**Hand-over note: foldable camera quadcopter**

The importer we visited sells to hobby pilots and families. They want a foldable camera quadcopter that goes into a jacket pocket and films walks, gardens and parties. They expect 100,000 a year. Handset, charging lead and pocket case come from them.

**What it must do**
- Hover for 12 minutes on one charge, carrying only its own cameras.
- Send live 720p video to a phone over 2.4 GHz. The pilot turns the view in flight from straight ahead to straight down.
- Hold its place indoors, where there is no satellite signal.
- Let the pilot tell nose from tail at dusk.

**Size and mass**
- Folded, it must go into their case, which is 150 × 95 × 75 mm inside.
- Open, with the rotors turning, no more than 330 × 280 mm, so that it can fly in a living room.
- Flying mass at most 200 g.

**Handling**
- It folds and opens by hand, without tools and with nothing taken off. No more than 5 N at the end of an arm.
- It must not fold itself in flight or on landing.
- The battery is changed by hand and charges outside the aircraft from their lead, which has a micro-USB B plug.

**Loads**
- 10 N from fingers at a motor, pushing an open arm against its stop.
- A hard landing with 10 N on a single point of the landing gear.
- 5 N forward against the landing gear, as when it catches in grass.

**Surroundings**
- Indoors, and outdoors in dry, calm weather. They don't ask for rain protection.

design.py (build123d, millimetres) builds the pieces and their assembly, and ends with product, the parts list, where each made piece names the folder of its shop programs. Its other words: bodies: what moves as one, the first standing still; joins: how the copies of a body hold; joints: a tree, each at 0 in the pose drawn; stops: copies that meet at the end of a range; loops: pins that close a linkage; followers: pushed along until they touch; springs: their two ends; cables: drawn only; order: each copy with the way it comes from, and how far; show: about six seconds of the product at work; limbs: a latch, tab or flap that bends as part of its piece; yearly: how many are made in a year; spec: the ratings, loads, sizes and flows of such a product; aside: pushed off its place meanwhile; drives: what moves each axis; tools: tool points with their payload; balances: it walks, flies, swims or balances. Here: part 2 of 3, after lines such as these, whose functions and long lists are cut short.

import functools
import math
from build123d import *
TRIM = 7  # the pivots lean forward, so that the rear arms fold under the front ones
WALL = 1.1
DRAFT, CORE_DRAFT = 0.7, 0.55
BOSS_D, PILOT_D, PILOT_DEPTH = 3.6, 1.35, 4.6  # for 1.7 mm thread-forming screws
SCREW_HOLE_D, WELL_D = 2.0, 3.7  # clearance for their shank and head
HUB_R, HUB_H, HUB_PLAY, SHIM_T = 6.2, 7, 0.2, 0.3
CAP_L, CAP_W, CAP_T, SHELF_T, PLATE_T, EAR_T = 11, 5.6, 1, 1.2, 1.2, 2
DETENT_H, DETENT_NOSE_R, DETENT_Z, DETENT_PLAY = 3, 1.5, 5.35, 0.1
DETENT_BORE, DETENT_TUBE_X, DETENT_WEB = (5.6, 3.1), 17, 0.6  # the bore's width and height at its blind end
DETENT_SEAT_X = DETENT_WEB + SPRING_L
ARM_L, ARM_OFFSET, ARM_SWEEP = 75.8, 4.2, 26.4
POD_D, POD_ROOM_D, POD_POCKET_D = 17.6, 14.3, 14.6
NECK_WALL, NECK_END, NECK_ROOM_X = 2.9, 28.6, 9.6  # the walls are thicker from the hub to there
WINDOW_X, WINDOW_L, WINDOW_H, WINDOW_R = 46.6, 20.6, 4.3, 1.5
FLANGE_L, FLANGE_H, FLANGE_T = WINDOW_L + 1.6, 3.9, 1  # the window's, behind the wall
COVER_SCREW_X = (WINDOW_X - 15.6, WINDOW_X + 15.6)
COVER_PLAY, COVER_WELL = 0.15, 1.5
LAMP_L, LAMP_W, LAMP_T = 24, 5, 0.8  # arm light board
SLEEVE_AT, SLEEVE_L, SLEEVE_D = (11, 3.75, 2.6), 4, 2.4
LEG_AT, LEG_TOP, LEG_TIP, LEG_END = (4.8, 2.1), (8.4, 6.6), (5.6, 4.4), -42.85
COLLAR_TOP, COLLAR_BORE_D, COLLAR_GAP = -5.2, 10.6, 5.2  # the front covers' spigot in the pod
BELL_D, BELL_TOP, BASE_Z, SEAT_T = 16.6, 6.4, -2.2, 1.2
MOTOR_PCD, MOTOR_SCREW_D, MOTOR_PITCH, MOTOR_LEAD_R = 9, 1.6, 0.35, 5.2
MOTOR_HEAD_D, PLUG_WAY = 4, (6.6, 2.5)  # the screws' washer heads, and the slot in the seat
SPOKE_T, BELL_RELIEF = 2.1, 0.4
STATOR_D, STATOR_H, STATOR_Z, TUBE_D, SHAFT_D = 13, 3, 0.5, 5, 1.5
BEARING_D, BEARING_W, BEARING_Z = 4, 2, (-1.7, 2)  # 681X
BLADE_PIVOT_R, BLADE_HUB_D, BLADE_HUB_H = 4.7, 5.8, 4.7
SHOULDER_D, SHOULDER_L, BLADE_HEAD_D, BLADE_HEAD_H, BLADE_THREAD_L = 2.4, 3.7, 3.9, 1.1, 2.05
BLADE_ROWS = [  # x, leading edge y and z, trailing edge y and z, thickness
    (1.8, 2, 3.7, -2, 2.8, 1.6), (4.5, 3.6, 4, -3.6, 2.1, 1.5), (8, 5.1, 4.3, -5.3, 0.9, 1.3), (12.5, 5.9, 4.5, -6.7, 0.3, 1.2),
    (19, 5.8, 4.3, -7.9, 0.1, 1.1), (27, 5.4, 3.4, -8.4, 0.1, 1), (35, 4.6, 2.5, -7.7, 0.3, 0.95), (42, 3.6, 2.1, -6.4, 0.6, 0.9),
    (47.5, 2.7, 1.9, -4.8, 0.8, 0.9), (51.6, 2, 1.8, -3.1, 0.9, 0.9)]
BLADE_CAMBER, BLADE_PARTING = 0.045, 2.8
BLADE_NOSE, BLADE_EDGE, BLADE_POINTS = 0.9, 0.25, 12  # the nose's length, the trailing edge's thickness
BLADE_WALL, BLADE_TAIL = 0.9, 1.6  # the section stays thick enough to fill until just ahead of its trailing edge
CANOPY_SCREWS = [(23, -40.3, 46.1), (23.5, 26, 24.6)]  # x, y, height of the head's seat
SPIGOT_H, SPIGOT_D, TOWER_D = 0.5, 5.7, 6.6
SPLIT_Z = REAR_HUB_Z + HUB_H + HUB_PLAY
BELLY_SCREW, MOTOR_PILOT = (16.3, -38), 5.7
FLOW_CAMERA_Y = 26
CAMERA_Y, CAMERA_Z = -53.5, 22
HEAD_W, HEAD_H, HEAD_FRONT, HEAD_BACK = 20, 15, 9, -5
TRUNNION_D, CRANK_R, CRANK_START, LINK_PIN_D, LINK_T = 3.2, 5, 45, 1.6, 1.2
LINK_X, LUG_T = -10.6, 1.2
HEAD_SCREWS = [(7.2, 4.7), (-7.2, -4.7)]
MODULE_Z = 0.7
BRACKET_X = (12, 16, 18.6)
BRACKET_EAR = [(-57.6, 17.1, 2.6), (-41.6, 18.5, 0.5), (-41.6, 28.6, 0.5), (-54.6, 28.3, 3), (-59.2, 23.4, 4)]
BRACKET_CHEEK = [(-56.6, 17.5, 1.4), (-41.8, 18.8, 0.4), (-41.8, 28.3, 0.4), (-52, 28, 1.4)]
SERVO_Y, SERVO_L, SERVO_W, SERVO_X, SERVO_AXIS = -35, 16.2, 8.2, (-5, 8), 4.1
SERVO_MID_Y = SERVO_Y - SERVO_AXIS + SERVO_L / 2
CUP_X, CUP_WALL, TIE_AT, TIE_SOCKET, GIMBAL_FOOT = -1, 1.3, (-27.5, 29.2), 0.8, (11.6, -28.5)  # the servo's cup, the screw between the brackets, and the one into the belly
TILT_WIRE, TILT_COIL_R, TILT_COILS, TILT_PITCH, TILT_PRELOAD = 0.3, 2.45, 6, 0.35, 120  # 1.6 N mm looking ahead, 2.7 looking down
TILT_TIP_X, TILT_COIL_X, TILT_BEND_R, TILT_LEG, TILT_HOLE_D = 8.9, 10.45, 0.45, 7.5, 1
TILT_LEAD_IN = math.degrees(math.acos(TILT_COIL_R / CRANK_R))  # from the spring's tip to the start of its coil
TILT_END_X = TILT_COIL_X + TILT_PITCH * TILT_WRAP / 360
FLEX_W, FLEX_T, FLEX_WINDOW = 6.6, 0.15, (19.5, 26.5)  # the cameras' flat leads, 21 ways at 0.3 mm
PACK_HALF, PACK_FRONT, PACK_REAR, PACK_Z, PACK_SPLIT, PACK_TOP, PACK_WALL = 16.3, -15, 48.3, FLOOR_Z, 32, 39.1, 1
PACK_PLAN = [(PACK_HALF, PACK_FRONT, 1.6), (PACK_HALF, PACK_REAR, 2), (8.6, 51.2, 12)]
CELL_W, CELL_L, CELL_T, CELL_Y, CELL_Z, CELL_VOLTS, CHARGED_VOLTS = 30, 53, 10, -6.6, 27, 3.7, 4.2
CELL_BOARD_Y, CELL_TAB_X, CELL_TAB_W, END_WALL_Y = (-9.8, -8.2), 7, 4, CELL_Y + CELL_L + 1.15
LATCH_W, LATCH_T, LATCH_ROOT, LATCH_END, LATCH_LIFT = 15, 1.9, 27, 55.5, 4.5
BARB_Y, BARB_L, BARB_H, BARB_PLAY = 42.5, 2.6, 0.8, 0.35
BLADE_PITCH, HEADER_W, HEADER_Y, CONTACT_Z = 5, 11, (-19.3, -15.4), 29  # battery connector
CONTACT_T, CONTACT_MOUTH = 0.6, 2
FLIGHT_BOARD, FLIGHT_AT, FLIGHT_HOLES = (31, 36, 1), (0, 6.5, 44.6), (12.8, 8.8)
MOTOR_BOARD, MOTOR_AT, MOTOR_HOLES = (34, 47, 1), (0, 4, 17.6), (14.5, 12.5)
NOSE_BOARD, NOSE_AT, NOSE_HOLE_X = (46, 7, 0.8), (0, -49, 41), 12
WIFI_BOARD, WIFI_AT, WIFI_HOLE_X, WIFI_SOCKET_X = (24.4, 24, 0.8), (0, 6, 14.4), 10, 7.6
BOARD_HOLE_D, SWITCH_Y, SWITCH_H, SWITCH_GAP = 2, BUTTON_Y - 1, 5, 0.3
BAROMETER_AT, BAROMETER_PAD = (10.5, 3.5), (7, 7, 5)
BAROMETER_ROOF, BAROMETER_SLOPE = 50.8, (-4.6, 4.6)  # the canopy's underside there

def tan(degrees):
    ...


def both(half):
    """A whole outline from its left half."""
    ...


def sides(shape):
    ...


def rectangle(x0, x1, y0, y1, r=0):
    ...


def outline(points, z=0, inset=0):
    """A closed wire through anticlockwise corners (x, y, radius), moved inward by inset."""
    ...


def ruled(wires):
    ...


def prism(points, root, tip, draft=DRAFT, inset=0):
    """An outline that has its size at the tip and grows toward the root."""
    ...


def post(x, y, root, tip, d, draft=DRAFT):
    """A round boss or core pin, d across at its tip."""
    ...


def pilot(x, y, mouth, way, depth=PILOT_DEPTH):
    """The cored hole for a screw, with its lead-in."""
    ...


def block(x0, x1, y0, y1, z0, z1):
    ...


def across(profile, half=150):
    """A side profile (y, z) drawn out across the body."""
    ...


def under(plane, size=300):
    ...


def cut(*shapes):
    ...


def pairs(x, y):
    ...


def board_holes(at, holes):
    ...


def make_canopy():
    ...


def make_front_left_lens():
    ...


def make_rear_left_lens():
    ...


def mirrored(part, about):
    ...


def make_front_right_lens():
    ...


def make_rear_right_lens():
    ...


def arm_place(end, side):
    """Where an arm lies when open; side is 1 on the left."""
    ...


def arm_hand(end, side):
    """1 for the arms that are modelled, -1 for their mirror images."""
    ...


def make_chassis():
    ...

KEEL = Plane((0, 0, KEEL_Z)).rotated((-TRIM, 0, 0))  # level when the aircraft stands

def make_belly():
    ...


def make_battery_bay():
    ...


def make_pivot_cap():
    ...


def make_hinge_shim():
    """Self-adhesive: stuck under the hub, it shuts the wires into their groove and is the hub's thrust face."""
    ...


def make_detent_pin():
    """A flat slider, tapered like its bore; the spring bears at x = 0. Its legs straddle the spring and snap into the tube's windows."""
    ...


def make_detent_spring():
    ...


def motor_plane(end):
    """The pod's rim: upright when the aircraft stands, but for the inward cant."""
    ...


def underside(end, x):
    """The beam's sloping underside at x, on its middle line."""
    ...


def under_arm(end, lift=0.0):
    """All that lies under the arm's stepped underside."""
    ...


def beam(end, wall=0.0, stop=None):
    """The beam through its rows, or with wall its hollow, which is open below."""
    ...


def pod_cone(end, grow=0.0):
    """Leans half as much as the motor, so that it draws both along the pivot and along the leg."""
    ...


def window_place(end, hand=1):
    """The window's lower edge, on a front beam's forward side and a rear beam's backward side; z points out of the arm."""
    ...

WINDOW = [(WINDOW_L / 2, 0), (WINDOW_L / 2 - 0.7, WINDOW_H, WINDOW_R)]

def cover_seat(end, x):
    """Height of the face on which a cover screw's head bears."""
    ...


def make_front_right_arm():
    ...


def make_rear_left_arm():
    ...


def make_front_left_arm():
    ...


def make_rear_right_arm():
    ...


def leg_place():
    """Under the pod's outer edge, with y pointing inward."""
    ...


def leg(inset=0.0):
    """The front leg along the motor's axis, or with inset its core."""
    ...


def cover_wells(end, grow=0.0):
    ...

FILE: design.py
@functools.cache
def cover_of(end):
    plane, plug = motor_plane(end), pod_cone(end, -COVER_PLAY)
    strip = beam(end, WALL + COVER_PLAY, ARM_L - POD_D / 2 - 0.2 - WALL - COVER_PLAY) - block(0, NECK_ROOM_X + COVER_PLAY, -9, 20, -5, 9)
    with BuildPart() as cover:
        add(strip)
        add(block(ARM_L - 14, ARM_L - 3, ARM_OFFSET - 3.5, ARM_OFFSET + 3.5, -5, 6))
        add(plug)
        add(under_arm(end, WALL), mode=Mode.INTERSECT)
        add([post(x, ARM_OFFSET, cover_seat(end, x) - 2, cover_seat(end, x) + 1, WELL_D + 1.5, 9) for x in COVER_SCREW_X])
        cut(under_arm(end), *cover_wells(end), *[post(x, ARM_OFFSET, -5, 9, SCREW_HOLE_D + 0.1, 0) for x in COVER_SCREW_X])
        if end == "front":
            room = plane * (post(0, 0, 0, -13, COLLAR_BORE_D) + prism(rectangle(-9, 0, -COLLAR_GAP / 2, COLLAR_GAP / 2), 0, -7.8))
            room -= leg_place() * prism(rectangle(-LEG_TOP[0] / 2, LEG_TOP[0] / 2, -LEG_TOP[1] / 2, LEG_TOP[1] / 2, 2.6), -14, 1, inset=0.2)
            add((plug & under(plane.offset(COLLAR_TOP))) - room - under_arm(end, WALL / 2))  # takes the leg's knocks into the pod
            add(leg() & under_arm(end))
            cut(leg(1.5), leg_place() * prism(rectangle(-2.6, 2.6, -6, 0), 0, -12, 2) - under_arm(end))
    return cover.part


def make_front_right_cover():
    return cover_of("front")


def make_rear_left_cover():
    return cover_of("rear")


def make_front_left_cover():
    return mirrored(cover_of("front"), Plane.XZ)


def make_rear_right_cover():
    return mirrored(cover_of("rear"), Plane.XZ)


def make_arm_window():
    with BuildPart() as window:
        add(prism(both(WINDOW), -WALL - 0.05, 0, 0))
        with BuildSketch(Plane.XY.offset(-WALL - 0.05)):  # the flange stands on the cover, behind the wall
            with Locations((0, WALL + 0.05)):
                RectangleRounded(FLANGE_L, FLANGE_H, WINDOW_R, align=(Align.CENTER, Align.MIN))
        extrude(amount=-FLANGE_T)
    return window.part


def make_wire_sleeve():
    """Comes shrunk on the motor's three wires; it can't pass into the hub, and so takes the pull off their joints."""
    with BuildPart() as sleeve:
        with BuildSketch(Plane.YZ):
            Circle(SLEEVE_D / 2)
            Circle(SLEEVE_D / 2 - 0.25, mode=Mode.SUBTRACT)
        extrude(amount=SLEEVE_L)
    return sleeve.part


# ======== Rotors

def mean_line(row, t):
    """The point of a blade section's mean line at t, from 0 at the leading edge to 1 at the trailing edge."""
    x, y0, z0, y1, z1, thick = row
    return Vector(x, y0 + (y1 - y0) * t, z0 + (z1 - z0) * t + BLADE_CAMBER * (y0 - y1) * 4 * t * (1 - t) - thick / 4)


def aerofoil(row):
    """A section with an elliptical nose and an ogive tail: over the top, round the nose and back underneath."""
    points, chord = [], row[1] - row[3]
    for k in range(-BLADE_POINTS, BLADE_POINTS + 1):
        t = (1 - math.cos(math.pi * k / BLADE_POINTS)) / 2
        nose, tail = max(0, 1 - t * chord / BLADE_NOSE), max(0, 1 - (1 - t) * chord / BLADE_TAIL)
        body = BLADE_WALL + (row[-1] - BLADE_WALL) * math.sin(math.pi * t ** 0.7)
        points.append(mean_line(row, t) - Vector(0, 0, math.copysign(body * math.sqrt(1 - nose ** 2) - (BLADE_WALL - BLADE_EDGE) * tail ** 2, k) / 2))
    return Wire([Edge.make_spline(points, parameters=list(range(len(points)))), Edge.make_line(points[-1], points[0])])


@functools.cache
def make_blade_a():
    """Turns anticlockwise, seen from above."""
    with BuildPart() as blade:
        add([post(0, 0, BLADE_PARTING, tip, BLADE_HUB_D - 2 * abs(tip - BLADE_PARTING) * tan(DRAFT)) for tip in (0.05, BLADE_HUB_H)])
        fillet(blade.faces().sort_by(Axis.Z)[-1].edges(), 0.3)
        add(Solid.make_loft([aerofoil(row) for row in BLADE_ROWS]))
        cut(post(0, 0, BLADE_HUB_H + 1, 0, SHOULDER_D + 0.2, 0.5), post(0, 0, BLADE_HUB_H + 1, SHOULDER_L - 0.15, BLADE_HEAD_D + 0.2, 0))
    return blade.part


def make_blade_b():
    return mirrored(make_blade_a(), Plane.XZ)


RECESS_ARM, RECESS_SLOT, RECESS_DEPTH = 1, 0.25, 0.8
RECESS = [tuple(Vector(x, y).rotate(Axis.Z, 90 * k))[:2] for k in range(4) for x, y in ((RECESS_ARM, -RECESS_SLOT), (RECESS_ARM, RECESS_SLOT), (RECESS_SLOT, RECESS_SLOT))]


def make_blade_screw():
    """z = 0 where the shoulder seats on the bell."""
    top = SHOULDER_L + BLADE_HEAD_H
    with BuildPart() as screw:
        with BuildSketch(Plane.XZ):
            Polygon((0, -BLADE_THREAD_L), (MOTOR_SCREW_D / 2, -BLADE_THREAD_L), (MOTOR_SCREW_D / 2, 0), (SHOULDER_D / 2, 0), (SHOULDER_D / 2, SHOULDER_L),
                    (BLADE_HEAD_D / 2, SHOULDER_L), (BLADE_HEAD_D / 2, top - 0.3), (BLADE_HEAD_D / 2 - 0.3, top), (0, top), align=None)
        revolve(axis=Axis.Z)
        with BuildSketch(Plane.XY.offset(top)):
            Polygon(*RECESS, align=None)
        extrude(amount=-RECESS_DEPTH, mode=Mode.SUBTRACT)
    return screw.part


def make_motor_base():
    with BuildPart() as base:
        add(post(0, 0, BASE_Z, BASE_Z + 2, STATOR_D - 0.6, 0))
        add(post(0, 0, BASE_Z, BEARING_Z[1] + BEARING_W, TUBE_D, 0))
        cut(post(0, 0, BASE_Z, 9, BEARING_D - 0.8, 0), post(0, 0, BASE_Z, BEARING_Z[0] + BEARING_W, BEARING_D, 0), post(0, 0, BEARING_Z[1], 9, BEARING_D, 0))
        with BuildSketch(Plane.XY.offset(BASE_Z)):
            with PolarLocations(MOTOR_PCD / 2, 3):
                Circle(MOTOR_SCREW_D / 2)
            with PolarLocations(MOTOR_LEAD_R + 0.6, 3, 60):
                Circle(2.2)
        extrude(amount=2, mode=Mode.SUBTRACT)
    return base.part


def make_motor_stator():
    with BuildPart() as stator:
        with BuildSketch(Plane.XY.offset(STATOR_Z)):
            Circle(STATOR_D / 2)
            Circle(STATOR_D / 2 - 0.6, mode=Mode.SUBTRACT)
            with PolarLocations(STATOR_D / 2, 9, 20):
                Rectangle(2, 0.9, mode=Mode.SUBTRACT)
            with PolarLocations(4.4, 9):
                Rectangle(3.4, 1)
            Circle(3.2)
            Circle(TUBE_D / 2, mode=Mode.SUBTRACT)
        extrude(amount=STATOR_H)
    return stator.part


def make_motor_winding():
    with BuildPart() as winding:
        with Locations((0, 0, STATOR_Z + STATOR_H / 2)):
            with PolarLocations(4.5, 9):
                Box(2.4, 2.2, STATOR_H + 1.2)
        fillet([e for e in winding.edges() if abs(e.length - 2.4) < 0.01], 0.7)
        with BuildSketch(Plane.XY.offset(STATOR_Z - 0.5)):  # the wires from coil to coil
            Circle(3.6)
            Circle(3, mode=Mode.SUBTRACT)
        extrude(amount=0.4)
        cut(make_motor_stator())
    return winding.part


def make_motor_bearing():
    with BuildPart() as bearing:
        with BuildSketch():
            Circle(BEARING_D / 2)
            Circle(SHAFT_D / 2 + 0.02, mode=Mode.SUBTRACT)
        extrude(amount=BEARING_W)
    return bearing.part


def make_motor_bell():
    can_r, spokes_z = BELL_D / 2 - 0.5, BELL_TOP - SPOKE_T
    with BuildPart() as bell:
        add(post(0, 0, 0.3, BELL_TOP, BELL_D, 0))
        fillet(bell.faces().sort_by(Axis.Z)[-1].edges(), 0.8)
        cut(post(0, 0, 0, spokes_z, 2 * can_r, 0))
        with BuildSketch(Plane.XY.offset(spokes_z)) as windows:  # between two broad and two narrow spokes
            Circle(can_r - 0.8)
            Rectangle(BELL_D, 3.4, mode=Mode.SUBTRACT)
            Rectangle(1.5, BELL_D, mode=Mode.SUBTRACT)
            Circle(2.4, mode=Mode.SUBTRACT)
            fillet(windows.vertices(), 0.45)
        extrude(amount=SPOKE_T, mode=Mode.SUBTRACT)
        cut(*[post(x, 0, spokes_z, BELL_TOP, MOTOR_SCREW_D, 0) for x in (BLADE_PIVOT_R, -BLADE_PIVOT_R)])
        cut(*[post(x, 0, BELL_TOP - BELL_RELIEF, BELL_TOP, MOTOR_SCREW_D + 0.2, 0) for x in (BLADE_PIVOT_R, -BLADE_PIVOT_R)])
        add(post(0, 0, BASE_Z - 0.3, BELL_TOP + 0.1, SHAFT_D, 0))
        add(post(0, 0, BEARING_Z[0] - 0.35, BEARING_Z[0] - 0.05, 2.6, 0))  # the shaft's clip
        add(post(0, 0, BEARING_Z[1] + BEARING_W + 0.05, spokes_z, 2.6, 0))
    return bell.part


def make_motor_magnets():
    can_r = BELL_D / 2 - 0.5
    with BuildPart() as magnets:
        with BuildSketch(Plane.XY.offset(STATOR_Z)):
            Circle(can_r)
            Circle(STATOR_D / 2 + 0.25, mode=Mode.SUBTRACT)
            with PolarLocations(can_r - 0.85, 12):
                Rectangle(1.2, 0.6, mode=Mode.SUBTRACT)
        extrude(amount=STATOR_H + 0.3)
    return magnets.part


# ======== Camera. The head's z is its line of sight, and x its tilt axis.

HEAD = rectangle(-HEAD_W / 2, HEAD_W / 2, -HEAD_H / 2, HEAD_H / 2, 3)
CRANK_AT = (CRANK_R * math.sin(math.radians(CRANK_START + TRIM)), -CRANK_R * math.cos(math.radians(CRANK_START + TRIM)))


def head_room(share=1.0):
    return prism(HEAD, HEAD_BACK - 1, HEAD_FRONT - 1.2 - WALL * share, inset=0.15 + WALL * share)


def head_cores():
    """Holes for the trunnions, the spring's tip on the left and the link's pin on the right; side cores form them."""
    trunnion = Plane.YZ * post(0, 0, HEAD_W, HEAD_W / 2 - 1.6, TRUNNION_D + 0.2, 0)
    return ([trunnion, Plane.YZ * post(*CRANK_AT, HEAD_W, TILT_TIP_X - 0.2, TILT_HOLE_D, 0)],
            [trunnion.mirror(Plane.YZ), Plane.YZ * post(*CRANK_AT, -HEAD_W, -HEAD_W / 2 + 1.6, LINK_PIN_D + 0.2, 0)])


def make_camera_shell():
    with BuildPart() as shell:
        add(prism(HEAD, HEAD_BACK, HEAD_FRONT, inset=0.17))
        fillet(shell.faces().sort_by(Axis.Z)[-1].edges(), 1.2)
        cut(ruled([outline(HEAD, HEAD_FRONT - 1.2, 3.2), outline(HEAD, HEAD_FRONT + 0.2, 1.6)]), head_room())
        add([post(x, y, HEAD_FRONT - 1.8, HEAD_BACK, BOSS_D - 0.2) & head_room(0.5) for x, y in HEAD_SCREWS])
        add(post(0, 0, HEAD_FRONT - 1.8, HEAD_FRONT - 4.4, 8.6) - post(0, 0, HEAD_FRONT - 5, HEAD_FRONT - 1.2 - WALL, 6.65))  # locates the lens barrel
        cut(post(0, 0, HEAD_FRONT, HEAD_FRONT - 2.4, 3.6, 14), *[pilot(x, y, HEAD_BACK, 1) for x, y in HEAD_SCREWS])
        cut(*head_cores()[0], *head_cores()[1])
    return shell.part


def make_camera_back():
    with BuildPart() as back:
        add(prism(HEAD, HEAD_BACK, HEAD_BACK - WALL, 0))
        fillet(back.faces().sort_by(Axis.Z)[0].edges(), 0.6)
        add([prism(rectangle(-3, 3, y - 0.5, y + 0.5), HEAD_BACK - 0.2, MODULE_Z) for y in (3, -3)])  # press the module into its seat
        add(sides(prism(rectangle(4.3, 5.3, 0.6, 2.6), HEAD_BACK - 0.2, MODULE_Z + 2)))  # keep it square
        cut(*[post(x, y, HEAD_BACK - 2, HEAD_BACK + 1, SCREW_HOLE_D, 0) for x, y in HEAD_SCREWS])
        cut(prism(rectangle(-FLEX_W / 2 - 0.3, FLEX_W / 2 + 0.3, -HEAD_H, 2.2 - HEAD_H / 2, 0.5), HEAD_BACK - 2, HEAD_BACK + 0.1, 0))  # open to the edge, for the flat lead
    return back.part


def make_front_camera():
    with BuildPart() as camera:
        add(block(-4.2, 4.2, -4.2, 4.2, MODULE_Z, MODULE_Z + 3.4))
        add(post(0, 0, MODULE_Z, HEAD_FRONT - 1.2 - WALL, 6.5, 0))
    return camera.part


def make_camera_lens():
    with BuildPart() as lens:
        add(post(0, 0, HEAD_FRONT - 1.2 - WALL, HEAD_FRONT - 1.5, 3.2, 0))
        fillet(lens.faces().sort_by(Axis.Z)[-1].edges(), 0.7)
    return lens.part


def make_downward_camera():
    with BuildPart() as camera:
        add(block(-4, 4, -4, 4, 0, 4.2))
        add(post(0, 0, -0.8, 0, 3.6, 0))
    return camera.part


def bracket_body(share=0.0):
    inner, step, outer = BRACKET_X
    return Plane.YZ * (prism(BRACKET_EAR, inner - share, step - WALL * share, inset=WALL * share) + prism(BRACKET_CHEEK, inner + 1, outer - WALL * share, inset=WALL * share))


def bracket_slot():
    return Plane.YZ * prism(rectangle(CAMERA_Y - 8, CAMERA_Y - 2.6, CAMERA_Z + 0.6, CAMERA_Z + 3.4, 0.8), BRACKET_X[0] - 1, BRACKET_X[1] - WALL - 0.2)


SERVO_SECTION = rectangle(SERVO_MID_Y - SERVO_L / 2, SERVO_MID_Y + SERVO_L / 2, CAMERA_Z - SERVO_W / 2, CAMERA_Z + SERVO_W / 2, 0.5)


def behind_cup():
    """The room between the servo's cup and the left bracket's inner rim."""
    return Plane.YZ * prism(rectangle(SERVO_MID_Y - SERVO_L / 2 - CUP_WALL - 0.3, 50, -50, 90), BRACKET_X[0], SERVO_X[1] + WALL, 5)


def tie_well(grow=0.0):
    return Plane.YZ * post(*TIE_AT, BRACKET_X[0], SERVO_X[0] + WALL - grow, WELL_D + 2 * grow)


def lug_plate(end_y):
    """The plate of the lugs, from the bracket's back wall to end_y."""
    return Plane.YZ * prism(rectangle(BRACKET_EAR[1][0] - 0.7, end_y, SPLIT_Z - LUG_T + 0.04, SPLIT_Z - 0.04), SERVO_X[1] + WALL, BRACKET_X[2] - 0.3, CORE_DRAFT)


def lug_slot(x, y):
    return prism(rectangle(x - SCREW_HOLE_D / 2, x + 6, y - SCREW_HOLE_D / 2, y + SCREW_HOLE_D / 2, 0.95), SPLIT_Z - LUG_T - 0.5, SPLIT_Z + 0.5, 0)


@functools.cache
def camera_bracket():
    """What the two brackets share, as on the left: the ear with its trunnion, and the lug that the belly screw clamps."""
    inner, _, outer = BRACKET_X
    with BuildPart() as bracket:
        add(bracket_body())
        cut(bracket_body(1))
        add(Plane.YZ * post(CAMERA_Y, CAMERA_Z, outer - 0.5, HEAD_W / 2 + 0.15, TRUNNION_D + 0.8) & (bracket_body(0.5) + block(0, inner, -70, -40, 10, 30)))
        add(Plane.YZ * post(CAMERA_Y, CAMERA_Z, HEAD_W / 2 + 0.15, HEAD_W / 2 - 1.5, TRUNNION_D, 0))
        chamfer(bracket.faces().sort_by(Axis.X)[0].edges(), 0.3)
        add(lug_plate(BELLY_SCREW[1] + 2.8) - block(0, inner, -70, 0, 10, 30))
        cut(bracket_slot(), lug_slot(*BELLY_SCREW))
    return bracket.part


def make_left_camera_bracket():
    """Carries the servo in a cup, and anchors the tilt spring."""
    (inner, _, outer), (face, floor), (foot_x, foot_y) = BRACKET_X, SERVO_X, GIMBAL_FOOT
    spring_top = CAMERA_Z + TILT_COIL_R + TILT_WIRE / 2
    with BuildPart() as bracket:
        add(Plane.YZ * prism(SERVO_SECTION, floor + WALL, CUP_X, inset=-CUP_WALL))
        cut(Plane.YZ * prism(SERVO_SECTION, CUP_X - 0.1, CUP_X + 0.4, 30, -0.1))
        add(Plane.YZ * post(*TIE_AT, floor + WALL, face - TIE_SOCKET, SPIGOT_D))
        cut(Plane.YZ * prism(SERVO_SECTION, face - 2, floor), tie_well(), Plane.YZ * post(*TIE_AT, face - 1, face + 2, SCREW_HOLE_D, 0))
        cut(Plane.YZ * post(*TIE_AT, face - 1, face, BOSS_D + 0.1, 8), Plane.YZ * prism(rectangle(TIE_AT[0] - 0.55, TIE_AT[0] + 0.55, CAMERA_Z, TIE_AT[1]), face - 1, face, 8))
        add((lug_plate(foot_y + 2.8) & behind_cup()) + (lug_plate(foot_y + 2.8) & block(inner, foot_x + 1.8, BELLY_SCREW[1], 0, 10, 30)) - lug_slot(foot_x, foot_y))
        add(camera_bracket())
        add(Plane.YZ * prism(rectangle(CAMERA_Y + TILT_LEG - 2.2, CAMERA_Y + TILT_LEG - 1, spring_top, 30), outer, inner) & bracket_body(0.5))  # the spring's leg bears under it
        add(Plane.YZ * prism(rectangle(CAMERA_Y, CAMERA_Y + 4, CAMERA_Z - 0.5, CAMERA_Z + 0.5), outer, TILT_END_X + TILT_WIRE) & bracket_body(0.5))  # keeps the coil on the head's side
    return bracket.part


def right_bracket_mirrored():
    """Its web keeps the link on its pins; its post is screwed into the left bracket, and the rib under it clamps the servo in its cup."""
    inner, (y, z) = BRACKET_X[0], TIE_AT
    web = [(BRACKET_EAR[1][0] - 0.5, SPLIT_Z - 0.8), (y + 2.3, SPLIT_Z - 0.8), (y + 2.3, z + 2.3, 2), (y - 2.5, z + 2.3), (BRACKET_EAR[2][0] - 0.5, BRACKET_EAR[2][1] - 0.3)]
    with BuildPart() as bracket:
        add(camera_bracket())
        add(Plane.YZ * prism(web, inner, inner + WALL))
        add([Plane.YZ * post(y, z, inner, -SERVO_X[0], BOSS_D), Plane.YZ * prism(rectangle(y - 0.5, y + 0.5, CAMERA_Z + 1, z), inner, -SERVO_X[0])])
        cut(Plane.YZ * pilot(y, z, -SERVO_X[0], 1, MOTOR_PILOT))
    return bracket.part


def make_right_camera_bracket():
    return mirrored(right_bracket_mirrored(), Plane.YZ)


def tilt_spring_leg():
    """From the head's hole to the start of the coil."""
    return [Vector(TILT_COIL_X, r, 0).rotate(Axis.X, angle) for r, angle in ((CRANK_R, CRANK_START), (TILT_COIL_R, CRANK_START - TILT_LEAD_IN))]


def make_tilt_spring():
    """Wound left-hand round the tilt axis, x. It turns the head up against link and servo, and so keeps all their play on one side."""
    tip, start = tilt_spring_leg()
    with BuildPart() as spring:
        with BuildSketch(Plane.YZ.offset(TILT_COIL_X - TILT_WIRE / 2)):
            Circle(TILT_COIL_R + TILT_WIRE / 2)
            Circle(TILT_COIL_R - TILT_WIRE / 2, mode=Mode.SUBTRACT)
        extrude(amount=TILT_END_X - TILT_COIL_X + TILT_WIRE)
        with BuildLine() as hook:
            FilletPolyline((TILT_TIP_X, tip.Y, tip.Z), tip, start, radius=TILT_BEND_R)
        with BuildLine() as tail:
            Line((TILT_END_X, TILT_LEG, TILT_COIL_R), (TILT_END_X, 0, TILT_COIL_R))
        for path in (hook.wire(), tail.wire()):
            with BuildSketch(Plane(path @ 0, z_dir=path % 0)) as wire:
                Circle(TILT_WIRE / 2 - 0.005)
            sweep(wire.sketch, path)
    return spring.part


LINK_L = SERVO_Y - CAMERA_Y


def make_tilt_link():
    with BuildPart() as link:
        with BuildSketch(Plane.XY.offset(-LINK_T)):
            with Locations((LINK_L / 2, 0)):
                Rectangle(LINK_L, 2)
            with Locations((0, 0), (LINK_L, 0)):
                Circle(1.5)
        extrude(amount=LINK_T)
        add([post(x, 0, 0, 1.9, LINK_PIN_D, 0) for x in (0, LINK_L)])
        chamfer(link.edges().group_by(Axis.Z)[-1], 0.25)
    return link.part


def make_servo_case():
    """Its output axis is x, through the origin."""
    mid = SERVO_MID_Y - SERVO_Y
    with BuildPart() as case:
        add(block(*SERVO_X, mid - SERVO_L / 2, mid + SERVO_L / 2, -SERVO_W / 2, SERVO_W / 2))
        fillet(case.edges().filter_by(Axis.X), 0.5)
        add([Plane.YZ * post(y, 0, SERVO_X[0], SERVO_X[0] - 2, d, 0) for y, d in ((0, 7.6), (4.4, 4))])
        cut(Plane.YZ * post(0, 0, SERVO_X[0] - 3, SERVO_X[0] + 2, 3.1, 0))
    return case.part


def make_servo_horn():
    with BuildPart() as horn:
        add(Plane.YZ * post(0, 0, LINK_X + 0.2, SERVO_X[0] + 1.95, 3, 0))
        add(Plane.YZ * post(0, 0, LINK_X + 0.2, SERVO_X[0] - 2.1, 4.6, 0))
        with BuildSketch(Plane.YZ.offset(LINK_X + 0.1)):
            SlotCenterPoint((CRANK_R / 2, 0), (CRANK_R, 0), 3.4)
            with Locations((CRANK_R, 0)):
                Circle(LINK_PIN_D / 2 + 0.06, mode=Mode.SUBTRACT)
        extrude(amount=1.4)
    return horn.part


# ======== Battery

def pack_half(tip, share=0.0):
    """The tray (tip at the bottom) or the lid (tip at the top), or with share their inside."""
    way = math.copysign(1, tip - PACK_SPLIT)
    return prism(both(PACK_PLAN), PACK_SPLIT - way * share, tip - way * PACK_WALL * share, inset=0.1 + PACK_WALL * share)


def pack_port(tip):
    """The notch in the front wall for the blade socket or for the charging socket."""
    half, depth = (HEADER_W / 2 - 0.4, -5.8) if tip < PACK_SPLIT else (4, 3.2)
    return prism(rectangle(-half, half, PACK_FRONT - 3, PACK_FRONT + 2), PACK_SPLIT - math.copysign(1, depth), PACK_SPLIT + depth)


def latch_notch():
    """The gap in the tray's rear wall through which the latch's tab comes out."""
    return prism(rectangle(-LATCH_W / 2 - 1, LATCH_W / 2 + 1, END_WALL_Y - 2, LATCH_END + 2), PACK_SPLIT + 1, PACK_Z + PACK_WALL / 2)


def bulkhead(x0, x1, root, tip):
    """Stands between board and cell, and takes the push of both plugs into the case."""
    return prism(rectangle(x0, x1, CELL_BOARD_Y[1] + 0.1, CELL_BOARD_Y[1] + 1.1), root, tip)


def make_battery_tray():
    floor, wall_x = PACK_Z + PACK_WALL, PACK_HALF - 0.7
    with BuildPart() as tray:
        add(pack_half(PACK_Z))
        fillet(tray.faces().sort_by(Axis.Z)[0].edges(), 0.6)
        cut(pack_half(PACK_Z, 1), pack_port(PACK_Z), latch_notch())
        add(sides(prism(rectangle(9, 10, CELL_BOARD_Y[1] + 0.6, CELL_Y + CELL_L - 2), floor - 0.2, CELL_Z)))  # carry the cell above the latch, and brace the bulkhead
        add(sides(prism(rectangle(9, wall_x, CELL_BOARD_Y[0] - 1.1, CELL_BOARD_Y[0] - 0.1), floor - 0.2, PACK_SPLIT - 0.5)))  # take the plugs' pull on the board
        add(bulkhead(-wall_x, wall_x, floor - 0.2, PACK_SPLIT - 0.5))
        with BuildSketch(Plane.XY.offset(PACK_Z)):  # frees the latch
            with Locations((0, (LATCH_ROOT + LATCH_END) / 2)):
                Rectangle(LATCH_W + 2, LATCH_END - LATCH_ROOT)
        extrude(amount=PACK_WALL, mode=Mode.SUBTRACT)
        with BuildSketch(Plane.YZ):  # the latch, with its barb and its thumb tab's lip; 4 N on the tab frees it
            Polygon((LATCH_ROOT - 9, PACK_Z), (BARB_Y - BARB_L, PACK_Z), (BARB_Y - 0.5, PACK_Z - BARB_H), (BARB_Y, PACK_Z - BARB_H), (BARB_Y, PACK_Z),
                    (LATCH_END - 1.6, PACK_Z), (LATCH_END - 1.2, PACK_Z - 1.5), (LATCH_END - 0.2, PACK_Z - 1.5), (LATCH_END, PACK_Z), (LATCH_END, floor), (BARB_Y + 3, floor),
                    (BARB_Y - BARB_L, floor + 0.55), (LATCH_ROOT + 4, PACK_Z + LATCH_T), (LATCH_ROOT - 5, PACK_Z + LATCH_T), (LATCH_ROOT - 9, floor), align=None)
        extrude(amount=LATCH_W / 2, both=True)
        add(prism(rectangle(-9.5, 9.5, LATCH_ROOT - 5, LATCH_ROOT - 0.1), floor - 0.2, PACK_Z + LATCH_T))  # ties its root to the ribs
        add([block(-LATCH_W / 2, LATCH_W / 2, y - 1, y, PACK_Z - 0.5, PACK_Z) for y in (LATCH_END - 3, LATCH_END - 5)])  # finger ribs
    return tray.part


def make_battery_lid():
    ceiling, low, cheek = PACK_TOP - 0.5, CELL_Z + 0.25, LATCH_W / 2 + 1.7
    feet = {-cheek: low, 0: low + 1, cheek: low}  # the middle brace ends clear of the lifted latch
    braces = [prism(rectangle(x - 0.5, x + 0.5, END_WALL_Y + 0.6, LATCH_END), ceiling, foot) for x, foot in feet.items()]
    with BuildPart() as lid:
        add(pack_half(PACK_TOP))
        fillet(lid.faces().sort_by(Axis.Z)[-1].edges(), 0.6)
        for y, high in ((50.6, 1.2), (LATCH_END - 2, 2.2)):  # a ledge with a lip, to pinch against the latch's tab
            add(prism(rectangle(-LATCH_W / 2, LATCH_W / 2, y, LATCH_END - 1), PACK_SPLIT, PACK_SPLIT + high, 0))
        cut(pack_half(PACK_TOP, 1) - braces, pack_port(PACK_TOP))
        tongue = rectangle(PACK_HALF - 2.1, PACK_HALF - 1.08, PACK_FRONT + 1.08, PACK_FRONT + 3.5)  # tongues and braces locate it in the tray
        add(sides(prism(tongue, PACK_SPLIT, PACK_SPLIT - 1.2, 0) + prism(tongue, ceiling, PACK_SPLIT)))
        add([brace & pack_half(PACK_Z, 1.05) for brace in braces])
        end_wall = prism(rectangle(-cheek - 0.5, cheek + 0.5, END_WALL_Y, END_WALL_Y + 1.2), ceiling, low)  # flat, for the cell's end pad; it stops the latch short of the cell
        add(end_wall - across([(END_WALL_Y - 1, low), (END_WALL_Y + 0.4, low), (END_WALL_Y - 1, low + 3.5)]))
        tab_in, tab_out = CELL_TAB_X - CELL_TAB_W / 2 - 0.5, CELL_TAB_X + CELL_TAB_W / 2 + 0.5
        add([bulkhead(-tab_in, tab_in, ceiling, PACK_SPLIT), *sides(bulkhead(tab_out, PACK_HALF - 0.7, ceiling, PACK_SPLIT))])
    return lid.part


def make_cell():
    with BuildPart() as cell:
        add(block(-CELL_W / 2, CELL_W / 2, CELL_Y, CELL_Y + CELL_L, CELL_Z, CELL_Z + CELL_T))
        fillet(cell.edges().filter_by(Axis.Y), 2.5)
    return cell.part


def make_cell_board():
    face, mouth = CELL_BOARD_Y[0], PACK_FRONT + 0.1
    with BuildPart() as board:
        add(block(-13, 13, *CELL_BOARD_Y, CELL_Z, CELL_Z + CELL_T))
        add(block(-HEADER_W / 2 + 0.6, HEADER_W / 2 - 0.6, mouth, face, PACK_SPLIT - 5.6, PACK_SPLIT - 0.2))
        add(block(-3.8, 3.8, PACK_FRONT + 0.3, face, PACK_SPLIT + 0.3, PACK_SPLIT + 3))  # micro-USB B socket, 6.9 x 1.85 inside
        cut(block(-3.45, 3.45, PACK_FRONT, PACK_FRONT + 4.3, PACK_SPLIT + 0.7, PACK_SPLIT + 2.55))
        with BuildSketch(Plane.XY.offset(CONTACT_Z)):  # each blade is funnelled in between two sprung contacts, from 0.7 mm to either side
            with Locations(*pairs(BLADE_PITCH / 2, mouth)):
                Polygon(*both([(CONTACT_MOUTH / 2, 0), (CONTACT_T / 2 + 0.01, 1.6), (CONTACT_T / 2 + 0.01, 5)]), align=None)
        extrude(amount=2.2, both=True, mode=Mode.SUBTRACT)
    return board.part


CELL_PAD, CELL_END_PAD = (22, 40, 1.5), (18, 8, 1.5)


def pad_of(width, length, thickness):
    with BuildPart() as pad:
        with BuildSketch():
            RectangleRounded(width, length, 1)
        extrude(amount=thickness)
    return pad.part


def make_cell_pad():
    return pad_of(*CELL_PAD)


def make_cell_end_pad():
    return pad_of(*CELL_END_PAD)


def make_barometer_pad():
    """Open-cell foam, stuck to the canopy. Its bare face lies on the barometer, which breathes through its sides."""
    return pad_of(*BAROMETER_PAD)


HEADER_PIN_D = 1.5

def make_battery_connector():
    with BuildPart() as header:
        add(block(-HEADER_W / 2, HEADER_W / 2, *HEADER_Y, MOTOR_AT[2] + MOTOR_BOARD[2], PACK_SPLIT))
        chamfer(header.faces().sort_by(Axis.Z)[-1].edges(), 0.4)
        add(sides(block((BLADE_PITCH - CONTACT_T) / 2, (BLADE_PITCH + CONTACT_T) / 2, HEADER_Y[1], PACK_FRONT + 4.8, CONTACT_Z - 1.7, CONTACT_Z + 1.7)))
        chamfer(header.edges().group_by(Axis.Y)[-1], 0.2)
        add(sides(post(BLADE_PITCH / 2, sum(HEADER_Y) / 2, MOTOR_AT[2] + MOTOR_BOARD[2], MOTOR_AT[2] - 1, HEADER_PIN_D, 0)))
    return header.part


# ======== Boards

def board_of(size, holes, radius=1.5):
    """A bare board about its middle, with holes (x, y, d)."""
    with BuildPart() as board:
        with BuildSketch():
            RectangleRounded(*size[:2], radius)
            for x, y, d in holes:
                with Locations((x, y)):
                    Circle(d / 2, mode=Mode.SUBTRACT)
        extrude(amount=size[2])
    return board.part


def make_flight_board():
    return board_of(FLIGHT_BOARD, [(x, y, BOARD_HOLE_D) for x, y in board_holes((0, 0), FLIGHT_HOLES)])


def make_motor_board():
    pins = [(x, y, HEADER_PIN_D + 0.2) for x, y in pairs(BLADE_PITCH / 2, sum(HEADER_Y) / 2 - MOTOR_AT[1])]
    return board_of(MOTOR_BOARD, [(x, y, BOARD_HOLE_D) for x, y in board_holes((0, 0), MOTOR_HOLES)] + pins)


def make_nose_light_board():
    return board_of(NOSE_BOARD, [(x, y, BOARD_HOLE_D) for x, y in pairs(NOSE_HOLE_X, 0)])


def make_arm_light_board():
    return board_of((LAMP_L, LAMP_W, LAMP_T), [], 0.5)


def make_wifi_module():
    with BuildPart() as module:
        add(board_of(WIFI_BOARD, [(x, y, BOARD_HOLE_D) for x, y in pairs(WIFI_HOLE_X, 0)]))
        add(block(-7, 7, -6, 9, -2, 0))  # shield can
        add([block(-4.2, 4.2, y - 1.5, y + 1.5, WIFI_BOARD[2], WIFI_BOARD[2] + 1.4) for y in (-10, 10)])  # sockets for the cameras' flat leads
        add(block(WIFI_SOCKET_X - 2.4, WIFI_SOCKET_X + 2.4, -11.5, -8, WIFI_BOARD[2], WIFI_BOARD[2] + 1.4))  # for its supply and serial line
    return module.part


def make_switch_body():
    with BuildPart() as body:
        add(block(-3, 3, -3, 3, 0, 3.5))
        add([block(-4.5, 4.5, y - 0.35, y + 0.35, 0, 0.3) for y in (-2.25, 2.25)])
        cut(post(0, 0, 2.2, 4, 3.7, 0))
    return body.part


def make_switch_button():
    with BuildPart() as button:
        add(post(0, 0, 2.7, SWITCH_H, 3.5, 0))
        chamfer(button.faces().sort_by(Axis.Z)[-1].edges(), 0.15)
    return button.part


# ======== Screws

def screw_of(d, length, head_d, head_h, point):
    """A cross-recessed pan head screw; the head bears on z = 0."""
    with BuildPart() as screw:
        with BuildSketch(Plane.XZ):
            Polygon((0, -length), (d / 2 - point[0], -length), (d / 2, point[1] - length), (d / 2, 0), (head_d / 2, 0), (head_d / 2, head_h / 2), (head_d / 2 - 0.5, head_h), (0, head_h), align=None)
        revolve(axis=Axis.Z)
        with BuildSketch(Plane.XY.offset(head_h)):
            Polygon(*RECESS, align=None)
        extrude(amount=-RECESS_DEPTH, mode=Mode.SUBTRACT)
    return screw.part


def make_screw():
    return screw_of(1.7, 5, 3.2, 1.4, (0.7, 1.36))


def make_long_screw():
    return screw_of(1.7, 6, 3.2, 1.4, (0.7, 1.36))


def make_motor_screw():
    """At 0.03 N m its washer head presses the seat with 10 MPa, which ABS bears for good; the nylon patch locks it whatever the clamp."""
    with BuildPart() as screw:
        add(screw_of(MOTOR_SCREW_D, 3, 3, 1.3, (0.2, 0.2)))
        add(post(0, 0, 0, 0.4, MOTOR_HEAD_D, 0))
    return screw.part


# ======== Where the copies lie

BODY = Rot(TRIM, 0, 0)
UPWARD = Rot(180, 0, 0)
ARMS = {"front right": ("front", -1), "front left": ("front", 1), "rear left": ("rear", 1), "rear right": ("rear", -1)}
ROTOR_ANGLES = {"front right": (229, 271, 94), "front left": (277, 218, 61), "rear left": (239, 142, -19), "rear right": (218, 261, 55.5)}  # bell and both blades, from +x


def arm_at(name):
    return BODY * arm_place(*ARMS[name])


def motor_at(name):
    end, side = ARMS[name]
    plane, hand = motor_plane(end), arm_hand(end, side)
    flip = lambda v: Vector(v.X, hand * v.Y, v.Z)
    return arm_at(name) * Plane(flip(plane.origin), x_dir=flip(plane.x_dir), z_dir=flip(plane.z_dir)).location


def bell_at(name):
    heading = Plane(motor_at(name)).x_dir
    return motor_at(name) * Rot(0, 0, ROTOR_ANGLES[name][0] - math.degrees(math.atan2(heading.Y, heading.X)))


def blade_at(name, k):
    bell, *blades = ROTOR_ANGLES[name]
    return bell_at(name) * Pos((1 - 2 * k) * BLADE_PIVOT_R, 0, BELL_TOP) * Rot(0, 0, blades[k] - bell)


def window_at(name):
    end, side = ARMS[name]
    return arm_at(name) * window_place(end, arm_hand(end, side)).location


def lamp_at(name):
    """The light board stands on the cover and faces the window."""
    end, side = ARMS[name]
    base, window = underside(end, WINDOW_X), window_place(end, arm_hand(end, side))
    out = Vector(0, math.copysign(1, window.z_dir.Y), 0)
    middle = Vector(base.origin.X, arm_hand(end, side) * ARM_OFFSET, base.origin.Z) + base.z_dir * (WALL + LAMP_W / 2)
    return arm_at(name) * Plane(middle - out * (LAMP_T / 2), x_dir=window.x_dir, z_dir=out).location


def cover_screws_at(name):
    end, side = ARMS[name]
    return [arm_at(name) * Pos(x, arm_hand(end, side) * ARM_OFFSET, cover_seat(end, x)) * UPWARD for x in COVER_SCREW_X]


def sleeve_at(name):
    x, y, z = SLEEVE_AT
    return arm_at(name) * Pos(x, arm_hand(*ARMS[name]) * y, z)


def pivot_at(name, z):
    return BODY * Pos(arm_place(*ARMS[name]).position) * Pos(0, 0, z)


def detent_at(name, x):
    """On the detent's line, x from the middle of the body, with the piece's x pointing outward."""
    hub, side = arm_place(*ARMS[name]).position, ARMS[name][1]
    return BODY * Pos(side * x, hub.Y, hub.Z + DETENT_Z) * Rot(0, 0, 90 - 90 * side)


HEAD_AT = BODY * Pos(0, CAMERA_Y, CAMERA_Z) * Rot(90 - TRIM, 0, 0)
TILT_AT, SERVO_AT = BODY * Pos(0, CAMERA_Y, CAMERA_Z), BODY * Pos(0, SERVO_Y, CAMERA_Z)
CRANK = Vector(0, CRANK_R, 0).rotate(Axis.X, CRANK_START)
LINK_AT = BODY * Plane(Vector(LINK_X, CAMERA_Y, CAMERA_Z) + CRANK, x_dir=(0, 1, 0), z_dir=(1, 0, 0)).location
FLIGHT_TOP = FLIGHT_AT[2] + FLIGHT_BOARD[2]
SWITCH_AT = BODY * Pos(0, SWITCH_Y, FLIGHT_TOP)
FLOW_CAMERA_AT = BODY * KEEL.location * Pos(0, FLOW_CAMERA_Y + 0.4, WALL)

if __name__ == "__main__":
    screw, long_screw, motor_screw, blade_screw = make_screw(), make_long_screw(), make_motor_screw(), make_blade_screw()
    window, lamp, cap, shim, pin, spring = make_arm_window(), make_arm_light_board(), make_pivot_cap(), make_hinge_shim(), make_detent_pin(), make_detent_spring()
    base, stator, winding, bearing, bell, magnets = make_motor_base(), make_motor_stator(), make_motor_winding(), make_motor_bearing(), make_motor_bell(), make_motor_magnets()
    blade_a, blade_b, sleeve = make_blade_a(), make_blade_b(), make_wire_sleeve()
    assembly = Compound(children=[
        BODY * make_chassis(),  # Chassis-1
        BODY * make_belly(),  # Belly-1
        BODY * make_battery_bay(),  # Battery bay-1
        BODY * make_canopy(),  # Canopy-1
        BODY * make_front_left_lens(),  # Front left lens-1
        BODY * make_front_right_lens(),  # Front right lens-1
        BODY * make_rear_left_lens(),  # Rear left lens-1
        BODY * make_rear_right_lens(),  # Rear right lens-1
        arm_at("front right") * make_front_right_arm(),  # Front right arm-1
        arm_at("front left") * make_front_left_arm(),  # Front left arm-1
        arm_at("rear left") * make_rear_left_arm(),  # Rear left arm-1
        arm_at("rear right") * make_rear_right_arm(),  # Rear right arm-1
        arm_at("front right") * make_front_right_cover(),  # Front right cover-1
        arm_at("front left") * make_front_left_cover(),  # Front left cover-1
        arm_at("rear left") * make_rear_left_cover(),  # Rear left cover-1
        arm_at("rear right") * make_rear_right_cover(),  # Rear right cover-1
        *[window_at(arm) * window for arm in ARMS],  # Arm window
        *[lamp_at(arm) * lamp for arm in ARMS],  # Arm light board
        *[sleeve_at(arm) * sleeve for arm in ARMS],  # Wire sleeve
        *[place * screw for arm in ARMS for place in cover_screws_at(arm)],  # Cover screw
        *[pivot_at(arm, -SHIM_T - SHELF_T) * cap for arm in ARMS],  # Pivot cap
        *[pivot_at(arm, -SHIM_T) * shim for arm in ARMS],  # Hinge shim
        *[pivot_at(arm, HUB_H + HUB_PLAY + PLATE_T + EAR_T) * long_screw for arm in ARMS],  # Pivot screw
        *[detent_at(arm, DETENT_SEAT_X) * pin for arm in ARMS],  # Detent pin
        *[detent_at(arm, DETENT_WEB) * Rot(0, 90, 0) * spring for arm in ARMS],  # Detent spring
        *[motor_at(arm) * base for arm in ARMS],  # Motor base
        *[motor_at(arm) * stator for arm in ARMS],  # Motor stator
        *[motor_at(arm) * winding for arm in ARMS],  # Motor winding
        *[motor_at(arm) * Pos(0, 0, z) * bearing for arm in ARMS for z in BEARING_Z],  # Motor bearing
        *[bell_at(arm) * bell for arm in ARMS],  # Motor bell
        *[bell_at(arm) * magnets for arm in ARMS],  # Motor magnets
        *[motor_at(arm) * Rot(0, 0, 120 * k) * Pos(MOTOR_PCD / 2, 0, BASE_Z - SEAT_T) * UPWARD * motor_screw for arm in ARMS for k in range(3)],  # Motor screw
        *[blade_at(arm, k) * blade_a for arm in ("front right", "rear left") for k in (0, 1)],  # Blade A
        *[blade_at(arm, k) * blade_b for arm in ("front left", "rear right") for k in (0, 1)],  # Blade B
        *[blade_at(arm, k) * blade_screw for arm in ARMS for k in (0, 1)],  # Blade screw
        HEAD_AT * make_camera_shell(),  # Camera shell-1
        HEAD_AT * make_camera_back(),  # Camera back-1
        HEAD_AT * make_front_camera(),  # Front camera-1
        HEAD_AT * make_camera_lens(),  # Camera lens-1
        *[HEAD_AT * Pos(x, y, HEAD_BACK - WALL) * UPWARD * screw for x, y in HEAD_SCREWS],  # Camera screw
        BODY * make_left_camera_bracket(),  # Left camera bracket-1
        BODY * make_right_camera_bracket(),  # Right camera bracket-1
        TILT_AT * make_tilt_spring(),  # Tilt spring-1
        BODY * Pos(SERVO_X[0] + WALL, *TIE_AT) * Rot(0, 90, 0) * screw,  # Gimbal screw-1
        BODY * Pos(*GIMBAL_FOOT, SPLIT_Z) * screw,  # Gimbal screw-2
        LINK_AT * make_tilt_link(),  # Tilt link-1
        SERVO_AT * make_servo_case(),  # Servo case-1
        SERVO_AT * Rot(CRANK_START, 0, 0) * make_servo_horn(),  # Servo horn-1
        FLOW_CAMERA_AT * make_downward_camera(),  # Downward camera-1
        BODY * Pos(WIFI_AT) * make_wifi_module(),  # WiFi module-1
        BODY * Pos(MOTOR_AT) * make_motor_board(),  # Motor board-1
        BODY * make_battery_connector(),  # Battery connector-1
        BODY * Pos(FLIGHT_AT) * make_flight_board(),  # Flight board-1
        SWITCH_AT * make_switch_body(),  # Switch body-1
        SWITCH_AT * make_switch_button(),  # Switch button-1
        BODY * Pos(*BAROMETER_AT, BAROMETER_ROOF) * Rot(*BAROMETER_SLOPE, 0) * UPWARD * make_barometer_pad(),  # Barometer pad-1
        BODY * Pos(NOSE_AT) * make_nose_light_board(),  # Nose light board-1
        *[BODY * Pos(x, y, WIFI_AT[2] + WIFI_BOARD[2]) * screw for x, y in pairs(WIFI_HOLE_X, WIFI_AT[1])],  # Board screw
        *[BODY * Pos(x, y, MOTOR_AT[2] + MOTOR_BOARD[2]) * screw for x, y in board_holes(MOTOR_AT, MOTOR_HOLES)],  # Board screw
        *[BODY * Pos(x, y, NOSE_AT[2] + NOSE_BOARD[2]) * screw for x, y in pairs(NOSE_HOLE_X, NOSE_AT[1])],  # Board screw
        *[BODY * Pos(x, y, FLIGHT_TOP) * screw for x, y in board_holes(FLIGHT_AT, FLIGHT_HOLES)],  # Board screw
        *[BODY * Pos(x, y, SPLIT_Z - LUG_T - WALL) * UPWARD * long_screw for x, y in pairs(*BELLY_SCREW)],  # Belly screw
        *[BODY * Pos(side * x, y, seat) * UPWARD * screw for x, y, seat in CANOPY_SCREWS for side in (1, -1)],  # Canopy screw
        BODY * make_battery_tray(),  # Battery tray-1
        BODY * make_battery_lid(),  # Battery lid-1
        BODY * make_cell(),  # Cell-1
        BODY * make_cell_board(),  # Cell board-1
        BODY * Pos(0, CELL_Y + CELL_L / 2, CELL_Z + CELL_T) * make_cell_pad(),  # Cell pad-1
        BODY * Pos(0, CELL_Y + CELL_L, CELL_Z + CELL_T / 2) * Rot(-90, 0, 0) * make_cell_end_pad(),  # Cell end pad-1
    ])


# ======== The product

def xyz(v):
    return [round(c, 4) for c in Vector(v)]


def point(place, *local):
    return xyz((place * Pos(*local)).position)


def along(place, *local):
    return xyz((place * Pos(*local)).position - place.position)


def copies(name, *numbers):
    return [f"{name}-{n}" for n in numbers]


def of_arm(name, arm, each):
    """The copies of a piece that belong to one arm."""
    first = list(ARMS).index(arm) * each + 1
    return copies(name, *range(first, first + each))


def made(name, material, finish):
    return {name: {"folder": name.lower().replace(" ", "_"), "material": material, "finish": finish}}


def bought(name, unit, material, finish, grams, **more):
    return {name: {"bought": unit, "material": material, "finish": finish, "grams": grams, **more}}


def tapped(places, z0, z1):
    return [{"male": False, "d": MOTOR_SCREW_D, "pitch": MOTOR_PITCH, "from": [x, y, z0], "to": [x, y, z1]} for x, y in places]


def signed(angle):
    return round((angle + 180) % 360 - 180, 1)


def swing(arm, k):
    """How far a blade stands off straight."""
    bell, *blades = ROTOR_ANGLES[arm]
    return signed(blades[k] - bell - 180 * k)


def turns(count):
    return {f"{arm} rotor": 360 * count for arm in ARMS}


# Bell and both blades, for folding. The rear blades lie side by side under the front hinges and the folded front arms.
STOWED = {"front": (-48, -123, 54), "rear": (116, 64, -118)}


def stowed(arm):
    """Both blades laid back along their arm, clear of the body."""
    hand, (bell, *blades) = arm_hand(*ARMS[arm]), STOWED[ARMS[arm][0]]
    turn = signed(arm_place(*ARMS[arm]).orientation.Z + bell * hand - ROTOR_ANGLES[arm][0])
    return {f"{arm} rotor": SPIN[arm] * turn, **{f"{arm} blade {k + 1}": hand * angle - swing(arm, k) for k, angle in enumerate(blades)}}


BLACK, YELLOW, MILKY = "#1b1b1d plastic", "#ffdc0a plastic", "#cfd0cc plastic"
MOTOR = "brushless outrunner motor 1303, 4300 rpm/V, 0.2 ohm, 3.7 V 3.5 A"
SERVO = "2 g micro servo 3.7 V 0.2 A, 30 mN m"
CAMERA = "camera module 720p 3.3 V with lens"
CELL = "lithium polymer cell 103053, 3.7 V 1800 mAh 15 C, with protection, thermistor, USB charging board and 20 A blade socket"
SWITCH = "tactile switch 6 x 6 x 5 SMD, 12 V 50 mA"
BASE_HOLES = [xyz(Vector(MOTOR_PCD / 2, 0).rotate(Axis.Z, 120 * k))[:2] for k in range(3)]

PIECES = {
    **made("Canopy", "ABS", YELLOW),
    **{k: v for name in ("Chassis", "Belly", "Battery bay", "Camera shell", "Camera back", "Left camera bracket", "Right camera bracket", "Battery tray", "Battery lid",
                         *(f"{arm.capitalize()} {piece}" for arm in ARMS for piece in ("arm", "cover"))) for k, v in made(name, "ABS", BLACK).items()},
    **{k: v for name in ("Arm window", *(f"{arm.capitalize()} lens" for arm in ARMS)) for k, v in made(name, "PC", MILKY).items()},
    **{k: v for name in ("Pivot cap", "Detent pin", "Tilt link") for k, v in made(name, "acetal (POM)", BLACK).items()},
    **made("Blade A", "PA6-GF30", "#2a2a2d plastic"),
    **made("Blade B", "PA6-GF30", "#2a2a2d plastic"),
    **made("Hinge shim", "PET", BLACK),
    **made("Detent spring", "stainless steel 304", "stainless steel"),
    **made("Tilt spring", "spring steel", "steel"),
    **{k: v for name in ("Cell pad", "Cell end pad", "Barometer pad") for k, v in made(name, "foam", "black foam").items()},
    **{k: v for name in ("Flight board", "Motor board", "Nose light board", "Arm light board") for k, v in made(name, "FR4", "green plastic").items()},
    "Blade screw": {"folder": "blade_screw", "material": "cold-heading steel C10C", "finish": "nickel",
                    "threads": [{"male": True, "d": MOTOR_SCREW_D, "pitch": MOTOR_PITCH, "from": [0, 0, -MOTOR_PITCH], "to": [0, 0, -BLADE_THREAD_L]}]},
    **bought("Motor base", MOTOR, "aluminium", "black anodised aluminium", 0.6, threads=tapped(BASE_HOLES, BASE_Z, BASE_Z + 2)),
    **bought("Motor stator", MOTOR, "steel", "steel", 1.3),
    **bought("Motor winding", MOTOR, "copper", "copper", 1.1),
    **bought("Motor bearing", MOTOR, "steel", "steel", 0.1),
    **bought("Motor bell", MOTOR, "steel", "#d8d2b8 chrome", 2.2, threads=tapped(pairs(BLADE_PIVOT_R, 0), BELL_TOP - BELL_RELIEF, BELL_TOP - SPOKE_T)),
    **bought("Motor magnets", MOTOR, "steel", "nickel", 1.0),
    **bought("Wire sleeve", "heat-shrink sleeve 2.4 x 4", "PVC", BLACK, 0.02),
    **bought("Servo case", SERVO, "ABS", BLACK, 2.0),
    **bought("Servo horn", SERVO, "acetal (POM)", "white plastic", 0.1),
    **bought("Front camera", CAMERA, "ABS", BLACK, 0.6),
    **bought("Camera lens", CAMERA, "glass", "#b01828 plastic", 0.05),
    **bought("Downward camera", "optical flow camera module 3.3 V", "ABS", BLACK, 0.4),
    **bought("WiFi module", "WiFi video module 2.4 GHz for two cameras, 3.7 V 0.3 A", "FR4", "green plastic", 2.5),
    **bought("Battery connector", "blade battery connector, 2 pins, 5 mm pitch, 20 A", "PA6", BLACK, 1.0),
    **bought("Cell", CELL, "aluminium", "aluminium", 33),
    **bought("Cell board", CELL, "FR4", BLACK, 2),
    **bought("Switch body", SWITCH, "PA6", BLACK, 0.2),
    **bought("Switch button", SWITCH, "PA6", BLACK, 0.03),
    **{name: {"bought": "TAPPING 1.7x5"} for name in ("Cover screw", "Camera screw", "Gimbal screw", "Board screw", "Canopy screw")},
    **{name: {"bought": "TAPPING 1.7x6"} for name in ("Pivot screw", "Belly screw")},
    **bought("Motor screw", "washer-head screw M1.6 x 3 with nylon patch", "steel", "blackened steel", 0.1,
             threads=[{"male": True, "d": MOTOR_SCREW_D, "pitch": MOTOR_PITCH, "from": [0, 0, 0], "to": [0, 0, -3]}]),
}

UP, DOWN, AFT, LEFT, RIGHT = (along(BODY, *v) for v in ((0, 0, 1), (0, 0, -1), (0, 1, 0), (1, 0, 0), (-1, 0, 0)))
BLADES = {"front right": copies("Blade A", 1, 2), "front left": copies("Blade B", 1, 2), "rear left": copies("Blade A", 3, 4), "rear right": copies("Blade B", 3, 4)}
DETENT_LEGS = {"leg 1": 1, "leg 2": -1}
SPIN = {arm: 1 if "Blade A" in BLADES[arm][0] else -1 for arm in ARMS}
BODIES, JOINTS, STOPS, FOLLOWERS, SPRINGS, LIMBS, DRIVES, ARM_GROUPS = {"frame": ["Chassis-1"]}, [], [], [], [], [], [], []
